We fit out data halls and need an OSFP active copper cable that joins two switches at 800 Gb/s.
Technicians swap it live, by hand, from the aisle.

1. Volume is 50,000 cables a year. Aim for $5 or less for the housing and release parts of each plug.
2. Eight 100 Gb/s lanes run each way. Lane n sent at one end arrives as lane n at the other. The first length is at least 2 m tip to tip; the same plugs must later serve 5 m.
3. Each end draws at most 1.5 W at 3.3 V.
4. The plug is 22.58 x 13.0 mm (±0.1) over its first 83 mm, for a 22.88 x 13.3 mm port. The rigid body ends within 116.4 mm of the front. Nothing outside may be wider than the plug.
5. The host connector takes a 1.0 mm card edge with 30 contacts a side at 0.6 mm. The edge lies 1.5 mm behind the front, its middle 4.5 mm from one broad face.
6. The cage's stop meets both sides 9.5 mm behind the front, over at least 7.0 mm of height. Ahead of it, the cage's key leaves 16.5 mm of width on that broad face.
7. A sprung cage flap on each side, 8 mm high and centred on the card edge, reaches 1.0 mm into the plug. Its end lies 54 mm behind the front, and it slopes out to the side by 61 mm.
8. The latched cable holds a 125 N pull. The release grip bears 90 N.
9. Release takes no tool, under 30 N and at most 3 mm of travel, and resets itself.
10. The switch draws 0.1 l/s of air, at up to 40 °C, along the other broad face. The front of its outer 3.5 mm stays at least 40% open. The case stays below 70 °C.
11. A plug weighs under 120 g.
12. The cable bends repeatedly to 100 mm radius and once to 50 mm.
13. The cage's ground fingers need a conducting surface all round, and the plug must not leak radio noise.

## Design

## What the port leaves free

The port fixes the outline, the card edge, the stop and the latch. I can choose how 13.0 mm of height is shared, how the plug opens, and how a hand reaches the two flaps.

Three loads matter:
- A 125 N cable pull must reach the flaps, 62.5 N a side, without crossing a solder joint.
- A 90 N pull on the grip must end on a solid stop, not on the springs.
- 1.5 W must reach the air.

I measure y from the plug's front and z from the card's middle. The finned half, the top shell, lies at negative z.

## Choices that set the layout

| Question | Taken | Rejected | Why it loses |
|---|---|---|---|
| Cable | Two legs of eight pairs, 8.9 mm each | One leg of sixteen pairs | About 8.9 x √2 = 12.6 mm thick; at ten diameters it bends to 126 mm, not 100 |
| Signal | Linear equalizers on the receive lanes | Retimers, or no chips | Retimers need several watts an end; bare copper loses too much at 5 m |
| Housing | Two die-cast zinc shells | Milled aluminium | Minutes of cutting per half do not fit $5 at 100,000 plugs a year |
| Front joint | A hooked toe on each side | Front screws | The wall beside the card is 1.59 mm thick, less than an M2 screw |
| Release | Arms outside the shielded room | Arms beside the card | The room is 19.4 mm wide and the card 19.2; a 0.4 mm strip does not fit |

Zinc is heavy. A solid plug would weigh 22.58 x 13.0 x 100.4 mm x 6.7 g/cm³ = 197 g, so both shells are cored to thin walls.

## Sharing 13 mm of height

The bottom shell takes 4.5 mm, the top shell 5.0 mm and the fins 3.5 mm. The fins are cast on the top shell. That saves a joint in the heat path and gives the cage's fingers grounded metal.

Eight channels run at 2.5 mm pitch and end in four nose vents of about 3.6 x 2.5 mm. These open 36 of the face's 79 mm², or 45%. The nose stays closed below them and carries a ramp that leads into the cage.

An equalizer sits on each face of the card. A 1.5 mm soft pad links each to a pedestal in its shell. The gaps differ on purpose: 1.15 mm on the bottom shell and 1.3 mm on the top. The tighter pad pushes the card onto the top shell's seats, so the card needs no screws. The seats leave 1.1 mm for a 1.0 mm board.

## Lifting two flaps with one pull

One stamped strip carries both arms. Each has a 24° ramp under its flap. Over a 2.5 mm stroke it rises 2.5 x tan 24° = 1.1 mm; a 15° ramp would rise only 0.67 mm. Clearance at rest and the rounded bend take about 0.15 mm, so the flap lifts 0.95 mm of its 1.0 mm reach. A lead on the pocket's edge does the rest.

A crosspiece ties the arms behind the shielded room and slides in a recess in the top shell's neck. The ends of the recess stop it both ways. Under 90 N, each side of the crosspiece overhangs the 10.5 mm neck by 5.15 mm: 45 x 5.15 / (0.4 x 3.8² / 6) = 241 MPa, against a yield of about 930 MPa for three-quarter-hard 301.

A spring sits in a window in each arm. With 24 active coils of 0.25 mm wire, its rate is about 0.58 N/mm. It is squeezed 4 mm at rest and 6.5 mm at full stroke, so the pair gives 4.6 to 7.5 N.

## Keeping the pull off the solder

The braid is folded back over each jacket and taped. A moulded block grips both and bears on the collar at the plug's tail. In the collar, two ribs bite each jacket, and a 2.9 mm post between the legs dents both. The post also keys the collars together and takes the clamp screw.

The load then runs along two necks, 10.5 mm wide and at least 1.4 and 1.1 mm thick: 125 / 26 = 4.8 MPa of tension. They lie 5.5 mm or more off the legs' axis, so their bending must be worked out before the dies are cut. At each pocket the flap bears on about 4 x 0.6 mm of square face, outside the arm's track: 62.5 / 2.4 = 26 MPa, where cast zinc yields at about 220 MPa.

## Crossing the lanes

The receive leg brings odd lanes to the card's upper face and even lanes to the lower; the transmit leg does the reverse. The pairs are therefore sorted by a wire map at each end. Lane 8 is soldered 3.5 mm further back, so on neither face do bare transmit wires lie beside bare receive wires.

## Materials and processes

| Piece | Material | Process | What it asks of the shape |
|---|---|---|---|
| Shells | Zinc, copper and nickel plated | Hot-chamber die casting; top shell drilled and tapped | 1.5° draft on the rear ends, 3° on cores, 2° on fins; the long sides and most front faces have none yet and need some within the ±0.1 mm, or slides in the die |
| Release slide | 301 stainless, 0.4 mm | Progressive die | One thickness, 1.6 mm inside bend radius |
| Pull tab | TPU, 55 Shore D | Moulded over the slide | Holes to key into, draft |
| Strain relief | TPE | Moulded over the legs | Parting in the plane of the legs |
| Return spring | 304 stainless | Coiling | Closed ends |
| Card | FR4, low-loss, six layers | Etched, plated, routed | Notches that locate it |
| Thermal pad | Filled silicone | Die cutting | Flat, round corners |
| Shell label | PET | Die cutting | A 0.15 mm recess in the shell |

Bought parts are the twinax cable, equalizers, the card's controller and small components (not in the model yet), copper tape, resin, cable label, two M2 x 10 countersunk screws and one M1.6 x 5 cap screw a plug.

## Closing the plug

1. Strip the legs, fold back the braids and tape them.
2. Solder the pairs to the populated card and cover the joints with resin.
3. Mould the strain relief.
4. Mould the tab on the slide and squeeze the springs onto their pilots.
5. Lay the slide and one thermal pad in the top shell, then bring it up under the card and legs.
6. Hook in the bottom shell with its pad, swing it shut and drive three screws.
7. Stick on the labels and test every lane.

## Check against the brief

| Need | Verdict |
|---|---|
| 1 Cost | Not costed. Cast shells with fins, hooked toes and one stamping for both arms serve it |
| 2 Lanes, length | Wire map and 2 m met: 2.25 turns x 2π x 0.113 m = 1.6 m of coil, plus 0.6 m of ends and plugs. Signal at 2 m and 5 m to be tested |
| 3 Power | Equalizers take 2 x 0.7 = 1.4 W, leaving 0.1 W for the controller; to be tested |
| 4 Outline | Met: 22.58 x 13.0 mm over the first 83 mm, 116.4 mm long, which is the limit, so its tolerance may only run downward; tab 22.4 mm wide |
| 5 Card edge | Size and place met: 1.0 mm thick, 1.5 mm behind the front, 4.5 mm from the face; its 19.2 mm width has room for 30 pads a side at 0.6 mm. The pads, with longer ground pads for live swapping, must still be added to the model |
| 6 Stop, key | Key met, with a 16.0 mm lip. Stop met, 7.1 mm high right out to the side: the 0.3 mm rounding of the bottom shell's long edges starts 1.3 mm behind it, as rounding at the stop would leave only 6.8 mm at the outer edge. The square corner has to be tried in a cage before the die is cut, and tolerances may take only 0.1 mm off the height |
| 7 Flaps | Depth met, 1.09 mm for 1.0. The pocket's face lies right at the flap's end, 54 mm, and needs play for tolerances |
| 8 Loads | Crosspiece and pockets hold by calculation, the necks' bending is open; grip on the jackets and stretch of the tab to be tested |
| 9 Release | No tool. The slide travels 2.5 mm, which leaves 0.5 mm for the tab's stretch, still to be worked out. Springs give 7.5 N, and at least 4.6 N to reset; both to be tested with the cage's flaps |
| 10 Cooling | Opening met, 45%. Air warms 1.5 W / 0.114 W/K = 13 K, to 53 °C, which leaves 17 K between air and case; to be tested |
| 11 Mass | About 95 g estimated; to be weighed |
| 12 Bending | At the usual ten and five diameters, 89 mm repeated and 44.5 mm once; to be confirmed by the cable's maker |
| 13 Shielding | Plated metal, except in the fins' channels, under the label, 21.5 to 52.5 mm from the front, and at the arms' front tracks and latch pockets in the sides, 47.6 to 61.5 mm; the fingers' places must be checked against all of these. A tongue closes the seam; leakage to be tested |

These weak spots stay open:
- The bottom shell thins to 0.55 mm between the seam's rebate and each spring bore; the caster has to confirm that it fills.
- The tab's legs carry 9.7 MPa at 90 N and will stretch visibly; they must be thicker if release takes the grip past 3 mm.
- The wire lands are estimated at 79 ohm against 98 at the fingers, so they reflect some signal; this is still to be measured, and the ground plane under them opened if it costs too much.
- The equalizers have no power switch and always run, so the inrush at live plugging must be calculated.

design.py (build123d, millimetres) builds the pieces and their assembly, and ends with product, the parts list, where each made piece names the folder of its shop programs. Its other words: bodies: what moves as one, the first standing still; joins: how the copies of a body hold; joints: a tree, each at 0 in the pose drawn; stops: copies that meet at the end of a range; springs: their two ends; cables: drawn only; order: each copy with the way it comes from, and how far; show: about six seconds of the product at work; in_place: wound, tied or threaded where it sits; yearly: how many are made in a year; spec: the ratings, loads, sizes and flows of such a product; turn: leaves its place by turning; tools: tool points with their payload.

FILE: design.py
"""Twin-port OSFP active copper cable: two equal plugs on a coiled pair of twinax legs."""
import math
from functools import cache

from build123d import *


# A plug's pieces share one frame: y runs from the nose to the cable, z = 0 is the seam, and the plug lies on its fins.
WIDTH, HEIGHT, LENGTH, TAIL = 22.58, 13.0, 100.4, 116.4  # OSFP module, with its 16 mm extension
STOP_Y, STOP_H, CAGE_Y = 9.5, 7.1, 83.0  # OSFP forward stop, and the step behind the cage's mouth
LATCH_X, LATCH_Y, LATCH_END, LATCH_LEAD = 10.2, 54.0, 61.5, 0.4  # pocket for the OSFP cage's flap
HALF, DRAFT, CORE_DRAFT, PLAY, RUN, ROUND = WIDTH / 2, 1.5, 3.0, 0.1, 0.2, 0.3

# Shells
BOTTOM_Z, TOP_Z, WALL = 4.5, 5.0, 0.9  # depths from the seam; the fins make up the height
AXIS_Z, ROOF_Z, FLOOR_Z = HEIGHT - BOTTOM_Z, BOTTOM_Z - WALL, WALL - TOP_Z
LIP_W, LIP_T, SHOULDER_Z, SPINE_W, SPINE_Z = 16.0, 1.2, 5.3, 10.5, 5.8
NECK_Z, COLLAR_Y, COLLAR_W, COLLAR_Z, COLLAR_R = 5.0, 109.4, 20.0, 6.1, 3.2
SCREW_X, SCREW_Y, SCREW_D, CLAMP_Y, CLAMP_D, CLAMP_SEAT = 8.3, 96.0, 2.0, 112.2, 1.6, 4.4
ROOM_X, WAIST_X, BOSS_X, WEB_Z, KEEL_Z = 9.7, 7.5, 6.6, 1.5, 7.2
BULKHEAD_Y, TAPER_Y, WAIST_Y, WAIST_END, BOSS_Y, REAR_WALL_Y = 10.8, 45.5, 56.0, 92.0, 94.0, 98.4
LAP_Y, LAP_W, LAP_H = 16.0, 0.65, 0.8  # the tongue that closes the seam
POST_D, POST_Z, THREAD_L, DRILL_D, DRILL_L = 2.9, 3.0, 4.3, 1.25, 5.0  # the clamp screw's post between the legs
HOOK = [(STOP_Y, 0), (STOP_Y, -3.0), (8.7, -3.8), (8.7, -4.3), (10.7, -4.3), (15.0, 0)]  # toe that hooks the shells together
FIN_T, FIN_PITCH, FINS, FIN_DRAFT = 0.95, 2.5, 7, 2.0  # open-top OSFP heat sink
NOSE_LEAD, NOSE_RAMP = 0.5, 0.9  # lead-ins into the cage
VENT_Y, VENT_L, VENTS, VENT_ROOF = 3.0, 3.6, 4, 1.0  # the fins' channels end in vents through the wide lip and the nose
LABEL_W, LABEL_L, LABEL_Y, RECESS, FILM_T, FILM_R = 14.5, 31.0, 37.0, 0.15, 0.1, 0.8

# Release
SHEET, BEND_R, STROKE, RAMP = 0.4, 1.6, 2.5, 24.0
ARM_H, ARM_X, CREST_X, TIP_X, EAR_X = 3.6, 9.7, HALF - SHEET / 2, 10.7, 10.4
ARM_Y, CREST_L, CREST_END, JOGGLE_Y, JOGGLE_L, EAR_END = 49.2, 1.2, LATCH_Y - STROKE, 87.0, 3.0, 105.8
VALLEY_Y = CREST_END + (CREST_X - ARM_X) / math.tan(math.radians(RAMP))
ARM = [(TIP_X, ARM_Y), (CREST_X, CREST_END - CREST_L), (CREST_X, CREST_END), (ARM_X, VALLEY_Y),  # turned-in tip, crest, and the ramp that lifts the cage's flap
       (ARM_X, JOGGLE_Y), (EAR_X, JOGGLE_Y + JOGGLE_L), (EAR_X, EAR_END)]  # the ear that the tab is moulded on
TUNNEL_Y, TUNNEL_END = 58.5, 84.0  # the shells close round the arms here
CROSS_Y, CROSS_Z, EAR_HOLE, EAR_HOLES = 102.0, -5.6, 1.4, (0.2, -2.0)  # the crosspiece ties the ears, behind the shielded room
SPRING_D, SPRING_WIRE, SPRING_FREE, SPRING_L, SPRING_Y, SPRING_BORE = 1.6, 0.25, 16.0, 12.0, 66.0, 1.9
SPRING_END, WINDOW_H, PILOT_W, PILOT_L = SPRING_Y + SPRING_L, 2.0, 0.8, 3.5
CHEEK_T, CHEEK_Y, CHEEK_L, CHEEK_Z = 1.6, 100.8, 5.8, 3.0
FOOT_X, FOOT_Z = 8.4, -4.4  # the tab wraps the crosspiece's corners
TAB_Z, TAB_T, TAB_END, GRIP_Y, GRIP_W, GRIP_R = CROSS_Z + SHEET / 2, 3.0, 157.0, 136.0, 18.5, 5.0
GRIP_RIBS, RIB_PITCH, DISH = 3, 4.5, 1.2

# Paddle card
CARD_W, CARD_T, CARD_Y, FINGER_PITCH = 19.2, 1.0, 1.5, 0.6  # OSFP card edge, 2 x 30 pads
CARD_END, SEAT_X, SEAT_Y, SEAT_L, KEY_Y, KEY_L, SLOT_Z = 45.0, 8.7, 18.0, 3.0, 33.5, 1.8, 0.8
CHIP, CHIP_H, CHIP_AT, PAD, PAD_T = 8.0, 0.9, (3.6, 29.0), 7.0, 1.5
TIGHT_GAP, LIGHT_GAP = 1.15, 1.3  # the tighter thermal pad holds the card on the top shell's seats
CHIP_Z = CARD_T / 2 + CHIP_H

# Cable: two legs of eight 26 AWG pairs
CABLE_D, LEG_X, RELIEF_W, LUG_Z = 8.9, 4.5, 18.8, 5.7
JACKET_D, BRAID_D, TAPE_D, FOLD_END = 8.2, 8.5, 8.7, 104.0  # as squeezed by 0.7; the braid is folded back over the jacket
BITE, BITE_Y, BELL_L = 0.2, (110.3, 114.2), 1.2  # ribs and bell mouth in the collar
PAIR_W, PAIR_H, PAIR_PITCH, ROW_PITCH, WIRE_D, WIRE_PITCH = 2.2, 1.3, 2.25, 1.35, 0.4, 1.0
LAND_Y, LAND_L, BARE_L, SHIELD_L, RISE_Y, STACK_Y, BUNDLE_X = 36.4, 1.4, 2.4, 2.2, 46.5, 55.0, 2.8
SET_BACK = {8: 3.5}  # lane 8 ends further back, so no bare transmit wire lies beside a bare receive wire
PAIR_X = [1.3 + i * PAIR_PITCH for i in range(4)]  # lanes 8 and 7 lie innermost, 2 and 1 outermost
# Wire map: where each lane lies at even steps from the card to the jacket; four rows from above, each from the plug's middle outward.
# A lane leaves one card on one face and reaches the other card on the other, so both ends are dressed to the same bundle.
BUNDLE = ".73 .82 .54 .61"
RECEIVE = (".53 7.1 8.2 .64", "753 81. 6.2 ..4", "7.3 8.2 .54 61.", BUNDLE)
TRANSMIT = (".64 8.2 7.1 .53", "6.4 8.2 .71 53.", ".74 63. 8.2 5.1", "74. .63 8.2 5.1", "7.3 8.2 54. .61", BUNDLE)
PLUGS = [Location((0, 0, AXIS_Z)), Location((-222, 0, AXIS_Z), (0, 0, 12))]
COIL_AT, COIL_STEP, COIL_POINTS = (-127, 199), (-3.5, -8, 9.2), 19
COIL = [(110, 9), (108, 5), (117, 5), (122, 4.6), (110, 4.6), (106, 5), (114, 8.5), (121, 10.5)]  # radius and height every 45 degrees
LEADS = [(0, TAIL, 0), (-4, 157, 0), (-16, 205, 0)], [(12.5, 205, 15), (1, 160, 7), (0, TAIL, 0)]  # in each plug's frame
TAG_AT, TAG_L = 0.704, 14.0


def lean(height, angle=DRAFT):
    return height * math.tan(math.radians(angle))


def both_sides(points):
    """The outline that is symmetric about x = 0."""
    return points + [(-x, y) for x, y in reversed(points)]


def left_and_right(x, y=0):
    return Locations((x, y), (-x, y))


def turned(outline):
    """A round body about y, from its radii along it."""
    with BuildPart() as body:
        with BuildSketch():
            Polygon((0, outline[0][1]), *outline, (0, outline[-1][1]), align=None)
        revolve(axis=Axis.Y)
    return body.part


def rod(d, start, end):
    return turned([(d / 2, start), (d / 2, end)])


def jacket_seat():
    """A leg's jacket as the strain relief and the collar squeeze it, with the bites of two ribs and the bell mouth."""
    r = JACKET_D / 2
    ribs = [point for y in BITE_Y for point in ((r, y - 0.55), (r - BITE, y - 0.3), (r - BITE, y + 0.3), (r, y + 0.55))]
    return turned([(r, REAR_WALL_Y + RUN), *ribs, (r, TAIL - BELL_L), (CABLE_D / 2, TAIL)])


def post(play=0.0):
    """It rises from the top shell's collar, dents both jackets, keys into the other collar and takes the clamp screw."""
    with BuildPart() as piece:
        with BuildSketch(Plane.XY.offset(POST_Z + play / 2)), Locations((0, CLAMP_Y)):
            Circle(POST_D / 2 + play)
        extrude(amount=POST_Z + JACKET_D / 2, dir=(0, 0, -1), taper=-DRAFT)
    return piece.part


def lap(play=0.0):
    """The tongue along both sides of the room, or with play its rebate."""
    line = [(ROOM_X, LAP_Y - 4 * play), (ROOM_X, TAPER_Y), (WAIST_X, WAIST_Y), (WAIST_X, WAIST_END - 1 + 4 * play)]
    with BuildPart() as tongue:
        with BuildSketch():
            Polygon([(x + LAP_W + play / 2, y) for x, y in line] + [(x - 2 * play, y) for x, y in reversed(line)], align=None)
        extrude(amount=LAP_H + play, taper=DRAFT)
        mirror(about=Plane.YZ)
    return tongue.part


def shell_room(depth):
    """The shielded room: wide at the card, waisted between the slide's arms, narrow between the screws."""
    with BuildPart() as room:
        with BuildSketch() as plan:
            Polygon(both_sides([(ROOM_X, BULKHEAD_Y), (ROOM_X, TAPER_Y), (WAIST_X, WAIST_Y), (WAIST_X, WAIST_END), (BOSS_X, BOSS_Y), (BOSS_X, REAR_WALL_Y)]), align=None)
            fillet([v for v in plan.vertices() if not TAPER_Y - PLAY < v.Y < BOSS_Y + PLAY], 0.8)
        extrude(amount=depth, taper=CORE_DRAFT)
        fillet(room.faces().sort_by(Axis.Z)[-1].edges(), ROUND)
    return room.part


def half_shell(depth, back, spine, seat_z, pad_gap):
    """What the two shells share, standing on the seam. back and spine are side outlines, nose to tail."""
    roof = depth - WALL
    with BuildPart() as shell:
        with BuildSketch(Plane.YZ):
            Polygon((COLLAR_Y, COLLAR_Z), (COLLAR_Y + lean(COLLAR_Z), 0), (TAIL - lean(COLLAR_Z), 0), (TAIL, COLLAR_Z), align=None)
        extrude(amount=COLLAR_W / 2, both=True)
        fillet(shell.edges().filter_by(Axis.Y).group_by(Axis.Z)[-1], COLLAR_R)
        with BuildSketch(Plane.YZ):
            Polygon((STOP_Y, 0), (LENGTH - lean(back[-1][1]), 0), *reversed(back), align=None)
        extrude(amount=HALF, both=True)
        with BuildSketch(Plane.YZ):  # the spine runs on as the neck
            Polygon((LENGTH - 1, depth - 0.5), (LENGTH - 1, NECK_Z), (TAIL - 2, NECK_Z), (TAIL - 2, COLLAR_Z), *reversed(spine), align=None)
        extrude(amount=SPINE_W / 2, both=True)
        add(shell_room(roof), mode=Mode.SUBTRACT)

        # The card passes the bulkhead and lies between four pairs of seats
        with BuildSketch(Plane.YZ):
            Polygon((STOP_Y, 0), (BULKHEAD_Y + 1, 0), (BULKHEAD_Y + 1, SLOT_Z), (STOP_Y + lean(roof, CORE_DRAFT), SLOT_Z), (STOP_Y, roof), align=None)
        extrude(amount=ROOM_X, both=True, mode=Mode.SUBTRACT)
        with BuildSketch(Plane.XY.offset(seat_z)), Locations((0, SEAT_Y), (0, KEY_Y)), left_and_right(SEAT_X + 0.7):
            Rectangle(1.4, SEAT_L)
        extrude(amount=roof - seat_z, taper=-CORE_DRAFT)
        with BuildSketch(Plane.XY.offset(CHIP_Z + pad_gap)), Locations(CHIP_AT):  # pedestal for the thermal pad
            RectangleRounded(CHIP, CHIP, 1)
        extrude(amount=roof - CHIP_Z - pad_gap, taper=-2 * CORE_DRAFT)

        # Seats that squeeze the taped braids in the rear wall and the jackets in the collar
        with left_and_right(LEG_X):
            add([rod(TAPE_D, REAR_WALL_Y - 0.5, FOLD_END), jacket_seat()], mode=Mode.SUBTRACT)
        with Locations((0, BOSS_Y)):
            Box(2 * LEG_X, TAIL - BOSS_Y, 2 * WEB_Z, align=(Align.CENTER, Align.MIN, Align.CENTER), mode=Mode.SUBTRACT)

        # The arms run outside the room: in open tracks at both ends, and between them in tunnels that hold the springs
        side, out = SHEET / 2 + RUN, HALF + 1
        with BuildSketch():
            Polygon((out, ARM_Y - 3), (out, TUNNEL_Y), (ARM_X + side, TUNNEL_Y), (ARM_X + side, TUNNEL_END), (out, TUNNEL_END), (out, LENGTH + 1),
                    (EAR_X - side, LENGTH + 1), (EAR_X - side, JOGGLE_Y + JOGGLE_L + STROKE + RUN), (ARM_X - side, JOGGLE_Y + STROKE + RUN),
                    (ARM_X - side, VALLEY_Y - RUN), (TIP_X - side, CREST_END + 0.7), (TIP_X - side, ARM_Y - RUN), align=None)
            mirror(about=Plane.YZ)
        extrude(amount=ARM_H / 2 + RUN, taper=DRAFT, mode=Mode.SUBTRACT)
        with left_and_right(ARM_X):
            add(rod(SPRING_BORE, SPRING_Y - 0.5, SPRING_END), mode=Mode.SUBTRACT)
        with BuildSketch():  # latch pockets, whose lead takes over a flap that the crest has lifted
            Polygon((HALF, LATCH_Y - 2 * LATCH_LEAD), (HALF, LATCH_END), (LATCH_X, LATCH_Y + 1.5), (LATCH_X, LATCH_Y), (HALF - LATCH_LEAD, LATCH_Y), align=None)
            mirror(about=Plane.YZ)
        extrude(amount=depth, dir=(0, 0, 1), mode=Mode.SUBTRACT)
    return shell.part


def make_bottom_shell():
    back = [(STOP_Y, BOTTOM_Z), (CAGE_Y, BOTTOM_Z), (CAGE_Y + 0.1, SHOULDER_Z), (LENGTH, SHOULDER_Z)]
    spine = [(CAGE_Y + 0.5, BOTTOM_Z), (CAGE_Y + 0.7, SPINE_Z), (LENGTH - 0.5, SPINE_Z), (LENGTH - 0.4, COLLAR_Z)]
    with BuildPart() as shell:
        add(half_shell(BOTTOM_Z, back, spine, CARD_T / 2 + PLAY, TIGHT_GAP))  # its seats clear the thickest card
        fillet([e for e in shell.edges().filter_by(Axis.Y) if abs(e.center().X) > HALF - PLAY and e.center().Z > ROOF_Z], ROUND)
        with Locations((0, STOP_Y, BOTTOM_Z)):  # square corners keep the forward stop's full height out to the sides
            Box(WIDTH, BULKHEAD_Y - STOP_Y, 2 * ROUND, align=(Align.CENTER, Align.MIN, Align.MAX))
        with BuildSketch(Plane.XY.offset(BOTTOM_Z)) as lip:  # the narrow lip keys the plug against going in upside down
            Rectangle(LIP_W, BULKHEAD_Y - 0.5, align=(Align.CENTER, Align.MIN))
            fillet(lip.vertices().group_by(Axis.Y)[0], 0.8)
        extrude(amount=-LIP_T)
        chamfer(shell.edges().group_by(Axis.Y)[0].sort_by(Axis.Z)[-1], ROUND)
        for s in (1, -1):
            with BuildSketch(Plane.YZ.offset(s * HALF)):
                Polygon(HOOK, align=None)
            extrude(amount=HALF - ROOM_X - PLAY, dir=(-s, 0, 0))
        add([lap(PLAY), post(PLAY)], mode=Mode.SUBTRACT)

        with BuildSketch(Plane.XY.offset(BOTTOM_Z)), Locations((0, LABEL_Y)):
            RectangleRounded(LABEL_W + 0.6, LABEL_L + 0.6, 1)
        extrude(amount=-RECESS, mode=Mode.SUBTRACT)
        with Locations((0, SCREW_Y, SHOULDER_Z)), left_and_right(SCREW_X):
            CounterSinkHole(SCREW_D / 2 + PLAY, 2.25, SHOULDER_Z, counter_sink_angle=90)  # ISO 10642 M2
        with Locations((0, CLAMP_Y, COLLAR_Z)):
            CounterBoreHole(CLAMP_D / 2 + PLAY, 1.65, COLLAR_Z - CLAMP_SEAT)  # ISO 4762 M1.6
    return shell.part


def vent(width, depth):
    """A drafted block from the wide lip's inner face toward the fins' tips."""
    with BuildPart() as block:
        with BuildSketch(Plane.XY.offset(FLOOR_Z)), Locations((0, VENT_Y)):
            Rectangle(width, VENT_L)
        extrude(amount=depth, dir=(0, 0, -1), taper=CORE_DRAFT)
        fillet(block.edges().filter_by(Axis.Y).group_by(Axis.Z)[0], ROUND)
    return block.part


def fins():
    """The heat sink, cast on the top shell's back. Its nose is closed, with a ramp that leads into the cage."""
    high, gap = AXIS_Z - TOP_Z, FIN_PITCH - FIN_T
    with BuildPart() as sink:
        with BuildSketch(Plane.YZ):
            Polygon((0, -TOP_Z), (lean(high), -AXIS_Z), (CAGE_Y - lean(high), -AXIS_Z), (CAGE_Y, -TOP_Z), align=None)
        extrude(amount=HALF, both=True)
        with BuildSketch(Plane.XZ.offset(-VENT_Y)) as channels:
            with Locations((0, -TOP_Z - high / 2)), GridLocations(FIN_PITCH, 0, FINS + 1, 1):
                Trapezoid(gap + 2 * lean(high, FIN_DRAFT), high, 90 - FIN_DRAFT)
            fillet(channels.vertices().group_by(Axis.Y)[-1], ROUND)
        extrude(amount=CAGE_Y, dir=(0, 1, 0), mode=Mode.SUBTRACT)
        add(vent(2 * ROOM_X + 1, AXIS_Z + FLOOR_Z))
        split(bisect_by=Plane((0, NOSE_RAMP, -AXIS_Z), z_dir=(0, NOSE_LEAD, NOSE_RAMP)))
    return sink.part


def make_top_shell():
    back = [(STOP_Y, TOP_Z), (LENGTH, TOP_Z)]
    spine = [(BOSS_Y - 4, TOP_Z), (LENGTH, KEEL_Z), (COLLAR_Y, KEEL_Z)]
    rim, slack = BOTTOM_Z - STOP_H, [(0, 0), (0, 0), (-1, -1), (-1, -1), (0.5, -1), (1.5, 0)]  # the toe has room everywhere but under its catch
    with BuildPart() as shell:
        add(half_shell(TOP_Z, back, spine, CARD_T / 2, LIGHT_GAP).mirror(Plane.XY))
        with BuildSketch(Plane.XZ):  # the wide lip, with side walls that stay clear of the forward stop
            Polygon(both_sides([(HALF, -TOP_Z), (HALF, rim), (ROOM_X, rim), (ROOM_X - PLAY, FLOOR_Z)]), align=None)
        extrude(amount=STOP_Y, dir=(0, 1, 0))
        add([fins(), lap(), post()])
        wide, deep, high = 2 * FIN_PITCH - FIN_T, AXIS_Z + FLOOR_Z - VENT_ROOF, AXIS_Z - TOP_Z - VENT_ROOF
        with GridLocations(2 * FIN_PITCH, 0, VENTS, 1):
            add(vent(wide, deep), mode=Mode.SUBTRACT)
        with BuildSketch(Plane.XZ), Locations((0, -TOP_Z - high / 2)), GridLocations(2 * FIN_PITCH, 0, VENTS, 1):
            RectangleRounded(wide - 2 * lean(deep, CORE_DRAFT) - PLAY, high, ROUND)
        extrude(amount=VENT_Y, dir=(0, 1, 0), mode=Mode.SUBTRACT)
        with BuildSketch(), left_and_right(HALF):  # lead-ins on both front corners
            RegularPolygon(NOSE_LEAD, 4)
        extrude(amount=-AXIS_Z, mode=Mode.SUBTRACT)
        for s in (1, -1):
            with BuildSketch(Plane.YZ.offset(s * HALF)) as socket:
                Polygon([(y + dy * RUN, z + dz * RUN) for (y, z), (dy, dz) in zip(HOOK, slack)], align=None)
            extrude(amount=HALF - ROOM_X, dir=(-s, 0, 0), mode=Mode.SUBTRACT)
            behind = socket.sketch.split(Plane.XZ.offset(-BULKHEAD_Y - ROUND), Keep.BOTTOM)  # opens into the room, so the drafted wall leaves no fin
            extrude(behind, HALF - ROOM_X + 0.6, dir=(-s, 0, 0), mode=Mode.SUBTRACT)

        with BuildSketch(Plane.XY.offset(-CARD_T / 2)), left_and_right(SEAT_X + PLAY + 0.7, KEY_Y):  # keys for the card's notches
            RectangleRounded(1.4, KEY_L - 2 * PLAY, 0.5)
        extrude(amount=CARD_T)
        with BuildSketch(Plane.XY.offset(-NECK_Z)), Locations((0, CROSS_Y)):  # a recess in the neck, whose ends stop the crosspiece
            Rectangle(SPINE_W, EAR_END - CROSS_Y + STROKE, align=(Align.CENTER, Align.MIN))
        extrude(amount=CROSS_Z - RUN + NECK_Z, mode=Mode.SUBTRACT)

        with left_and_right(SCREW_X, SCREW_Y):
            Hole(SCREW_D / 2)
        with Locations((0, CLAMP_Y, POST_Z)):
            CounterBoreHole(DRILL_D / 2, CLAMP_D / 2, THREAD_L, DRILL_L)
    return shell.part


def strip(plane, points):
    """The section of the slide's sheet along a bent middle line."""
    with BuildSketch(plane) as section:
        with BuildLine():
            FilletPolyline(points, radius=BEND_R + SHEET / 2)
        trace(line_width=SHEET)
    return section.sketch


def spring_window():
    """The window (y, z) in an arm, in which a spring sits on two pilots. It ends just behind the spring's seat in the shells."""
    front, rear, pilot = SPRING_Y, SPRING_END + RUN, PILOT_W / 2
    half = [(front + PILOT_L, pilot), (front, pilot), (front, WINDOW_H / 2), (rear, WINDOW_H / 2), (rear, pilot), (rear - PILOT_L, pilot)]
    return half + [(y, -z) for y, z in reversed(half)]


def make_slide():
    with BuildPart() as slide:
        extrude(strip(Plane.XZ.offset(-CROSS_Y), both_sides([(EAR_X, 0), (EAR_X, TAB_Z)])), EAR_END - CROSS_Y, dir=(0, 1, 0))
        for s in (1, -1):
            extrude(strip(Plane.XY.offset(-ARM_H / 2), [(s * x, y) for x, y in ARM]), ARM_H, dir=(0, 0, 1))
        with BuildSketch(Plane.YZ) as holes:
            Polygon(spring_window(), align=None)
            fillet(holes.vertices(), SHEET / 2)
            with Locations(*[((CROSS_Y + EAR_END) / 2, z) for z in EAR_HOLES]):
                Circle(EAR_HOLE / 2)
        extrude(amount=HALF, both=True, mode=Mode.SUBTRACT)
    return slide.part

def make_pull_tab():
    inner, outer, waist = EAR_X - CHEEK_T / 2, EAR_X + CHEEK_T / 2, TAIL + 2 * STROKE
    with BuildPart() as tab:
        with BuildSketch(Plane.XY.offset(TAB_Z)) as loop:
            Polygon(both_sides([(outer, CHEEK_Y), (outer, waist), (GRIP_W / 2, TAB_END)]), align=None)
            fillet(loop.vertices().group_by(Axis.Y)[-1], GRIP_R)
            Polygon(both_sides([(inner, CHEEK_Y), (inner, waist), (inner - 1.2, GRIP_Y)]), align=None, mode=Mode.SUBTRACT)
            fillet([v for v in loop.vertices() if abs(v.Y - GRIP_Y) < PLAY], 2)
        extrude(amount=TAB_T, dir=(0, 0, -1), taper=1)
        with BuildPart(mode=Mode.SUBTRACT):  # a ribbed dish for the fingertip
            with BuildSketch(Plane.XY.offset(TAB_Z - TAB_T)) as dish:
                Polygon(both_sides([(inner - 0.9, GRIP_Y + 1.5), (GRIP_W / 2 - 1.5, TAB_END - 1.5)]), align=None)
                fillet(dish.vertices().group_by(Axis.Y)[-1], GRIP_R - 1.5)
            extrude(amount=DISH, taper=5)
            with BuildSketch(Plane.XY.offset(TAB_Z - TAB_T)), Locations((0, (GRIP_Y + TAB_END) / 2)), GridLocations(0, RIB_PITCH, 1, GRIP_RIBS):
                Rectangle(WIDTH, 0.8)
            extrude(amount=DISH, taper=-5, mode=Mode.SUBTRACT)
        with BuildSketch(Plane.XY.offset(TAB_Z)), left_and_right(EAR_X, CHEEK_Y + CHEEK_L / 2):
            Rectangle(CHEEK_T, CHEEK_L)
        extrude(amount=CHEEK_Z - TAB_Z, taper=0.7)
        fillet(tab.edges().filter_by(Axis.X).group_by(Axis.Z)[-1], 1)
        for amount, sense, taper in ((FOOT_Z - TAB_Z, 1, 0.7), (TAB_T, -1, 1)):
            with BuildSketch(Plane.XY.offset(TAB_Z)), left_and_right((FOOT_X + outer) / 2, CHEEK_Y + CHEEK_L / 2):
                Rectangle(outer - FOOT_X, CHEEK_L)
            extrude(amount=amount, dir=(0, 0, sense), taper=taper)
        add(make_slide(), mode=Mode.SUBTRACT)
    return tab.part


def make_strain_relief():
    """It is moulded on the jackets and over the ends of the folded braids, and passes a pull on the cable to the collar."""
    with BuildPart() as relief:
        for high, radius, level in ((LUG_Z, 1.5, -1), (-NECK_Z, 3.5, 0)):  # two lugs beside the neck; below, room for the crosspiece
            with BuildSketch(), Locations((0, (LENGTH + COLLAR_Y) / 2)):
                Rectangle(RELIEF_W, COLLAR_Y - LENGTH + PLAY)
            extrude(amount=abs(high), dir=(0, 0, high), taper=DRAFT)
            fillet(relief.edges().filter_by(Axis.Y).group_by(Axis.Z)[level], radius)
        with BuildSketch(Plane.XY.offset(NECK_Z)):
            Rectangle(SPINE_W + 2 * PLAY, TAIL, align=(Align.CENTER, Align.MIN))
        extrude(amount=LUG_Z, mode=Mode.SUBTRACT)
        with left_and_right(LEG_X):
            add(taped_leg(), mode=Mode.SUBTRACT)
    return relief.part


def taped_leg():
    return rod(TAPE_D, REAR_WALL_Y, FOLD_END) + jacket_seat()


def make_card():
    with BuildPart() as card:
        with BuildSketch() as plan:
            with Locations((0, (CARD_Y + CARD_END) / 2)):
                Rectangle(CARD_W, CARD_END - CARD_Y)
            chamfer(plan.vertices().group_by(Axis.Y)[0], ROUND)
            with left_and_right(SEAT_X + 1, KEY_Y):
                RectangleRounded(2, KEY_L, 0.5, mode=Mode.SUBTRACT)
        extrude(amount=CARD_T)
    return card.part


def make_equalizer():
    with BuildPart() as chip:
        Box(CHIP, CHIP, CHIP_H, align=(Align.CENTER, Align.CENTER, Align.MIN))
    return chip.part


def film(width, length, thickness):
    with BuildPart() as piece:
        with BuildSketch():
            RectangleRounded(width, length, FILM_R)
        extrude(amount=thickness)
    return piece.part


def make_thermal_pad():
    return film(PAD, PAD, PAD_T)


def make_shell_label():
    return film(LABEL_W, LABEL_L, FILM_T)


def make_spring():
    with BuildPart() as spring:
        with BuildSketch():
            Circle(SPRING_D / 2)
            Circle(SPRING_D / 2 - SPRING_WIRE, mode=Mode.SUBTRACT)
        extrude(amount=SPRING_L)
    return spring.part


def make_braid_tape():
    with BuildPart() as tape:
        add(rod(TAPE_D, REAR_WALL_Y, FOLD_END))
        add(rod(BRAID_D + 0.04, REAR_WALL_Y, FOLD_END), mode=Mode.SUBTRACT)  # over its adhesive
    return tape.part


def make_leg_jacket():
    """The jacketed leg inside a plug; its core is left undrawn."""
    with BuildPart() as jacket:
        with Locations((LEG_X, 0)):
            add(jacket_seat())
        with Locations((0, CLAMP_Y)):  # the post's dent
            Cylinder(POST_D / 2 + lean(2 * POST_Z), CABLE_D, mode=Mode.SUBTRACT)
    return jacket.part


def land_y(lane):
    return LAND_Y + SET_BACK.get(lane, 0)


def lane_x(lane):
    return PAIR_X[(8 - lane) // 2]


def dressed(lane, wire_map):
    """The places of a lane's pair behind the card."""
    for i, grid in enumerate(wire_map):
        row, column = divmod(grid.replace(" ", "").index(str(lane)), 3)
        x = BUNDLE_X + (column - 1) * PAIR_PITCH if grid == BUNDLE else PAIR_X[column]
        yield x, STACK_Y + (WAIST_END - STACK_Y) * i / (len(wire_map) - 1), (1.5 - row) * ROW_PITCH


@cache
def make_leg_end(wire_map, side):
    """A leg's stripped end: the folded-back braid, and eight shielded pairs that fan out to both faces of the card."""
    lying, soldered = (CARD_T + PAIR_H) / 2, (CARD_T + WIRE_D) / 2
    with BuildPart() as end:
        for lane in range(1, 9):
            x, y, places = lane_x(lane), land_y(lane), list(dressed(lane, wire_map))
            face, raised = math.copysign(1, places[0][2]), abs(places[0][2]) > ROW_PITCH
            places = [(x, y + BARE_L, face * lying), (x, y + BARE_L + SHIELD_L, face * lying), (x, RISE_Y, face * (lying + raised * ROW_PITCH)),
                      *places, (places[-1][0], REAR_WALL_Y, places[-1][2])]
            for at in places:
                with BuildSketch(Plane(at, x_dir=(1, 0, 0), z_dir=(0, 1, 0))):
                    SlotOverall(PAIR_W, PAIR_H)
            loft(ruled=True)
            for wire in (x - WIRE_PITCH / 2, x + WIRE_PITCH / 2):
                for at in ((wire, y + PLAY, face * soldered), (wire, y + LAND_L, face * soldered), (wire, y + BARE_L, face * lying)):
                    with BuildSketch(Plane(at, x_dir=(1, 0, 0), z_dir=(0, 1, 0))):
                        Circle(WIRE_D / 2)
                loft(ruled=True)
        with Locations((LEG_X, 0)):
            add(rod(BRAID_D, REAR_WALL_Y, FOLD_END))
            add(jacket_seat(), mode=Mode.SUBTRACT)
    return end.part if side > 0 else end.part.mirror(Plane.YZ)


def make_joint_cover():
    with BuildPart() as resin:
        with BuildSketch(Plane.XY.offset(CARD_T / 2)):
            with Locations((0, LAND_Y + BARE_L)):
                RectangleRounded(CARD_W - 0.6, BARE_L + 0.6, 0.6, align=(Align.CENTER, Align.MAX))
            with Locations((-lane_x(8), LAND_Y)):
                Rectangle(PAIR_W, SET_BACK[8] + BARE_L, align=(Align.CENTER, Align.MIN))
        extrude(amount=PAIR_H)
        add([make_leg_end(RECEIVE, 1), make_leg_end(TRANSMIT, -1)], mode=Mode.SUBTRACT)
    return resin.part


def screw(outline, socket):
    """outline: radius and height, from the tip up; socket: across flats."""
    top = outline[-1][1]
    with BuildPart() as piece:
        with BuildSketch(Plane.XZ):
            Polygon((0, outline[0][1]), *outline, (0, top), align=None)
        revolve(axis=Axis.Z)
        with BuildSketch(Plane.XY.offset(top)):
            RegularPolygon(socket / 2, 6, major_radius=False)
        extrude(amount=-0.9, mode=Mode.SUBTRACT)
    return piece.part


def make_shell_screw():
    return screw([(0.8, -10), (1, -9.8), (1, -1.24), (2.24, 0)], 1.3)


def make_clamp_screw():
    return screw([(0.6, -5), (0.8, -4.8), (0.8, 0), (1.5, 0), (1.5, 1.45), (1.35, 1.6)], 1.5)


def on_plug(plug, *point):
    return (plug * Pos(point)).position


def way(plug, *direction):
    return on_plug(plug, *direction) - plug.position


@cache
def coil_line():
    """The line midway between the legs, from the first plug round the coil to the second."""
    turns = []
    for step in range(1, COIL_POINTS + 1):
        turn, (radius, z) = step // len(COIL), COIL[step % len(COIL)]
        turns.append(Vector(*COIL_AT, z) + Vector(radius, 0).rotate(Axis.Z, 360 * step / len(COIL)) + Vector(COIL_STEP) * turn)
    first, second = ([on_plug(plug, *point) for point in lead] for plug, lead in zip(PLUGS, LEADS))
    return Edge.make_spline(first + turns + second, [way(PLUGS[0], 0, 1, 0), way(PLUGS[1], 0, -1, 0)], scale=False)


def across(line, t):
    return (line % t).cross(Vector(0, 0, 1)).normalized()


def leg_route(side, steps=48):
    """Points and directions along one leg. It transmits at one plug and receives at the other."""
    line = coil_line()
    return [["harness", line @ t + across(line, t) * side * LEG_X, line % t] for t in (i / steps for i in range(steps + 1))]


def make_cable_label():
    path = coil_line().trim(TAG_AT, TAG_AT + TAG_L / coil_line().length)
    with BuildPart() as label:
        with BuildSketch(Plane(path @ 0, x_dir=across(path, 0), z_dir=path % 0)):
            SlotCenterToCenter(2 * LEG_X, CABLE_D + 2 * FILM_T)
            SlotCenterToCenter(2 * LEG_X, CABLE_D, mode=Mode.SUBTRACT)
        sweep(path=path)
    return label.part


if __name__ == "__main__":
    top_shell, bottom_shell, slide, pull_tab = make_top_shell(), make_bottom_shell(), make_slide(), make_pull_tab()
    card, equalizer, thermal_pad, joint_cover = make_card(), make_equalizer(), make_thermal_pad(), make_joint_cover()
    leg_end, crossed_leg_end, leg_jacket = make_leg_end(RECEIVE, 1), make_leg_end(TRANSMIT, -1), make_leg_jacket()
    braid_tape, strain_relief, shell_label = make_braid_tape(), make_strain_relief(), make_shell_label()
    spring, shell_screw, clamp_screw = make_spring(), make_shell_screw(), make_clamp_screw()
    sides, flip = [(plug, s) for plug in PLUGS for s in (1, -1)], {1: Rot(0, 0, 0), -1: Rot(0, 180, 0)}
    assembly = Compound(children=[
        *[plug * top_shell for plug in PLUGS],  # Top shell
        *[plug * bottom_shell for plug in PLUGS],  # Bottom shell
        *[plug * slide for plug in PLUGS],  # Release slide
        *[plug * pull_tab for plug in PLUGS],  # Pull tab
        *[plug * Pos(s * ARM_X, SPRING_Y, 0) * Rot(-90, 0, 0) * spring for plug, s in sides],  # Return spring
        *[plug * Pos(0, 0, -CARD_T / 2) * card for plug in PLUGS],  # Paddle card
        *[plug * Pos(*CHIP_AT, s * CARD_T / 2) * flip[s] * equalizer for plug, s in sides],  # Equalizer
        *[plug * Pos(*CHIP_AT, s * CHIP_Z) * flip[s] * thermal_pad for plug, s in sides],  # Thermal pad
        *[plug * leg_end for plug in PLUGS],  # Leg end
        *[plug * crossed_leg_end for plug in PLUGS],  # Crossed leg end
        *[plug * flip[s] * leg_jacket for plug, s in sides],  # Leg jacket
        *[plug * flip[s] * joint_cover for plug, s in sides],  # Joint cover
        *[plug * Pos(s * LEG_X, 0, 0) * braid_tape for plug, s in sides],  # Braid tape
        *[plug * strain_relief for plug in PLUGS],  # Strain relief
        *[plug * Pos(s * SCREW_X, SCREW_Y, SHOULDER_Z) * shell_screw for plug, s in sides],  # Shell screw
        *[plug * Pos(0, CLAMP_Y, CLAMP_SEAT) * clamp_screw for plug in PLUGS],  # Clamp screw
        *[plug * Pos(0, LABEL_Y, BOTTOM_Z - RECESS) * shell_label for plug in PLUGS],  # Shell label
        make_cable_label(),  # Cable label-1
    ])


def copies(piece, n):
    """The two copies of a piece in plug n."""
    return [f"{piece}-{2 * n - 1}", f"{piece}-{2 * n}"]


def leg_ends(n):
    return [f"Leg end-{n}", f"Crossed leg end-{n}"]


TWINAX = "twinax cable, 8 shielded pairs 26 AWG, braid and low-smoke jacket"
UP, DOWN, ENDS = [0, 0, 1], [0, 0, -1], list(enumerate(PLUGS, 1))
product = {
    "name": "Twin-port OSFP active copper cable, 800 Gb/s",
    "yearly": 50000,
    "pieces": {
        "Top shell": {"folder": "top_shell", "material": "zinc", "finish": "silver"},
        "Bottom shell": {"folder": "bottom_shell", "material": "zinc", "finish": "silver"},
        "Release slide": {"folder": "release_slide", "material": "stainless spring steel 301", "finish": "stainless steel"},  # three-quarter hard, ramps waxed
        "Pull tab": {"folder": "pull_tab", "material": "TPU", "finish": "black plastic"},  # 55 Shore D
        "Return spring": {"folder": "return_spring", "material": "stainless steel 304", "finish": "stainless steel"},
        "Paddle card": {"folder": "paddle_card", "material": "FR4", "finish": "green"},  # halogen-free low-loss laminate
        "Thermal pad": {"folder": "thermal_pad", "material": "silicone", "finish": "light blue rubber"},  # ceramic-filled, 3 W/mK
        "Strain relief": {"folder": "strain_relief", "material": "TPE", "finish": "black rubber"},
        "Shell label": {"folder": "shell_label", "material": "PET", "finish": "white plastic"},
        "Equalizer": {"bought": "four-lane 112G linear equalizer chip, QFN-64 8 x 8, 3.3 V 0.7 W", "finish": "black plastic", "grams": 0.2},
        # One unbroken leg runs from each crossed end to the other plug's plain end; the runs between the plugs are the cables
        "Leg end": {"bought": TWINAX, "finish": "tin", "material": "copper", "grams": 3},
        "Crossed leg end": {"bought": TWINAX, "finish": "tin", "material": "copper", "grams": 3},
        "Leg jacket": {"bought": TWINAX, "finish": "#2c2c2e rubber", "material": "TPE", "grams": 1.5},
        "Braid tape": {"bought": "copper foil tape with conductive adhesive", "finish": "copper", "material": "copper"},
        "Joint cover": {"bought": "UV-cured resin", "finish": "clear", "material": "acrylic"},
        "Cable label": {"bought": "wrap-around polyester cable label", "finish": "white plastic", "material": "PET"},
        "Shell screw": {"bought": "ISO10642 M2x10", "finish": "stainless steel"},  # with a locking patch
        "Clamp screw": {"bought": "ISO4762 M1.6x5", "finish": "blackened steel"},  # with a locking patch
    },
    "bodies": {"harness": [], **{f"slide {n}": [f"Release slide-{n}", f"Pull tab-{n}"] for n, _ in ENDS}},
    "joins": [join for n, _ in ENDS for join in (
        [f"Pull tab-{n}", f"Release slide-{n}", "overmould"],
        [f"Shell label-{n}", f"Bottom shell-{n}", "glue"],
        *[[pad, f"{shell}-{n}", "glue"] for pad, shell in zip(copies("Thermal pad", n), ("Bottom shell", "Top shell"))],  # only by its own tack, then squeezed
        *[[part, f"Paddle card-{n}", "solder"] for part in copies("Equalizer", n) + leg_ends(n)],
        *[[cover, f"Paddle card-{n}", "glue"] for cover in copies("Joint cover", n)],
        *[[tape, end, "glue"] for tape, end in zip(copies("Braid tape", n), leg_ends(n))],
        *[[f"Strain relief-{n}", part, "overmould"] for part in copies("Leg jacket", n) + copies("Braid tape", n)])],
    "joints": [{"name": f"release {n}", "type": "slide", "on": "harness", "moves": f"slide {n}", "at": on_plug(plug, 0, CROSS_Y, 0),
                "axis": way(plug, 0, 1, 0), "range": [0, STROKE]} for n, plug in ENDS],
    "stops": [{"joint": f"release {n}", "at": at, "between": [f"Release slide-{n}", f"Top shell-{n}"]} for n, _ in ENDS for at in (0, STROKE)],
    "springs": [{"copy": spring, "from": [f"slide {n}", on_plug(plug, s * ARM_X, SPRING_Y, 0)],
                 "to": ["harness", on_plug(plug, s * ARM_X, SPRING_END, 0)]}
                for n, plug in ENDS for spring, s in zip(copies("Return spring", n), (1, -1))],
    "cables": [{"d": CABLE_D, "finish": "#2c2c2e rubber", "through": leg_route(side)} for side in (1, -1)],
    "order": [
        {"put": ["Leg end-1", "Leg jacket-1", "Crossed leg end-2", "Leg jacket-4"]},
        {"put": ["Crossed leg end-1", "Leg jacket-2", "Leg end-2", "Leg jacket-3"], "from": UP, "travel": 20},
        {"put": copies("Braid tape", 1) + copies("Braid tape", 2), "in_place": "wound"},
        *[step for n, plug in ENDS for step in (
            {"group": f"card {n}", "steps": [{"put": [f"Paddle card-{n}"]},
                                             *[{"put": [chip], "from": side, "travel": 10} for chip, side in zip(copies("Equalizer", n), (UP, DOWN))]]},
            {"put": [f"@card {n}"], "from": way(plug, 0, -1, 0), "travel": 20},
            {"put": copies("Joint cover", n), "in_place": "poured"},
            {"put": [f"Strain relief-{n}"], "from": UP, "travel": 15},  # it and the pull tab are moulded in place
            {"group": f"latch {n}", "steps": [{"put": [f"Release slide-{n}"]}, {"put": [f"Pull tab-{n}"], "from": way(plug, 0, 1, 0), "travel": 15},
                                              {"put": copies("Return spring", n), "in_place": "threaded"}]},  # squeezed onto their pilots
            {"group": f"tray {n}", "steps": [{"put": [f"Top shell-{n}"]},
                                             {"put": [f"Thermal pad-{2 * n}"], "from": UP, "travel": 10},
                                             {"put": [f"@latch {n}"], "from": UP, "travel": 20}]},
            {"put": [f"@tray {n}"], "from": DOWN, "travel": 20},
            {"group": f"lid {n}", "steps": [{"put": [f"Bottom shell-{n}"]}, {"put": [f"Thermal pad-{2 * n - 1}"], "from": DOWN, "travel": 10}]},
            {"put": [f"@lid {n}"], "turn": {"at": on_plug(plug, 0, *HOOK[1]), "axis": way(plug, 1, 0, 0), "angle": 4},
             "path": [way(plug, 0, 1.5, 1.5), [0, 0, 15]]},
            {"put": [*copies("Shell screw", n), f"Clamp screw-{n}"], "from": UP, "travel": 15},
            {"put": [f"Shell label-{n}"], "from": UP, "travel": 10})],
        {"put": ["Cable label-1"], "in_place": "wound"}],
    "show": [{"move": {f"release {n}": at}, "seconds": 1.5} for n, _ in ENDS for at in (STROKE, 0)],
    "spec": {"mates": [["Top shell-1", "OSFP module"]], "volts": 3.3, "watts": 1.5,  # for each end
             "swap": {"pull": [0, 1, 0], "grip": "Pull tab-1", "release": "release 1", "tools": False},
             "air": {"in": [0, 1, 0], "watts": 1.5, "rise": 15},
             "loads": [{"on": "Pull tab-1", "newtons": 90, "way": [0, 1, 0]}, {"on": "Leg jacket-1", "newtons": 125, "way": [0, 1, 0]}]},
}
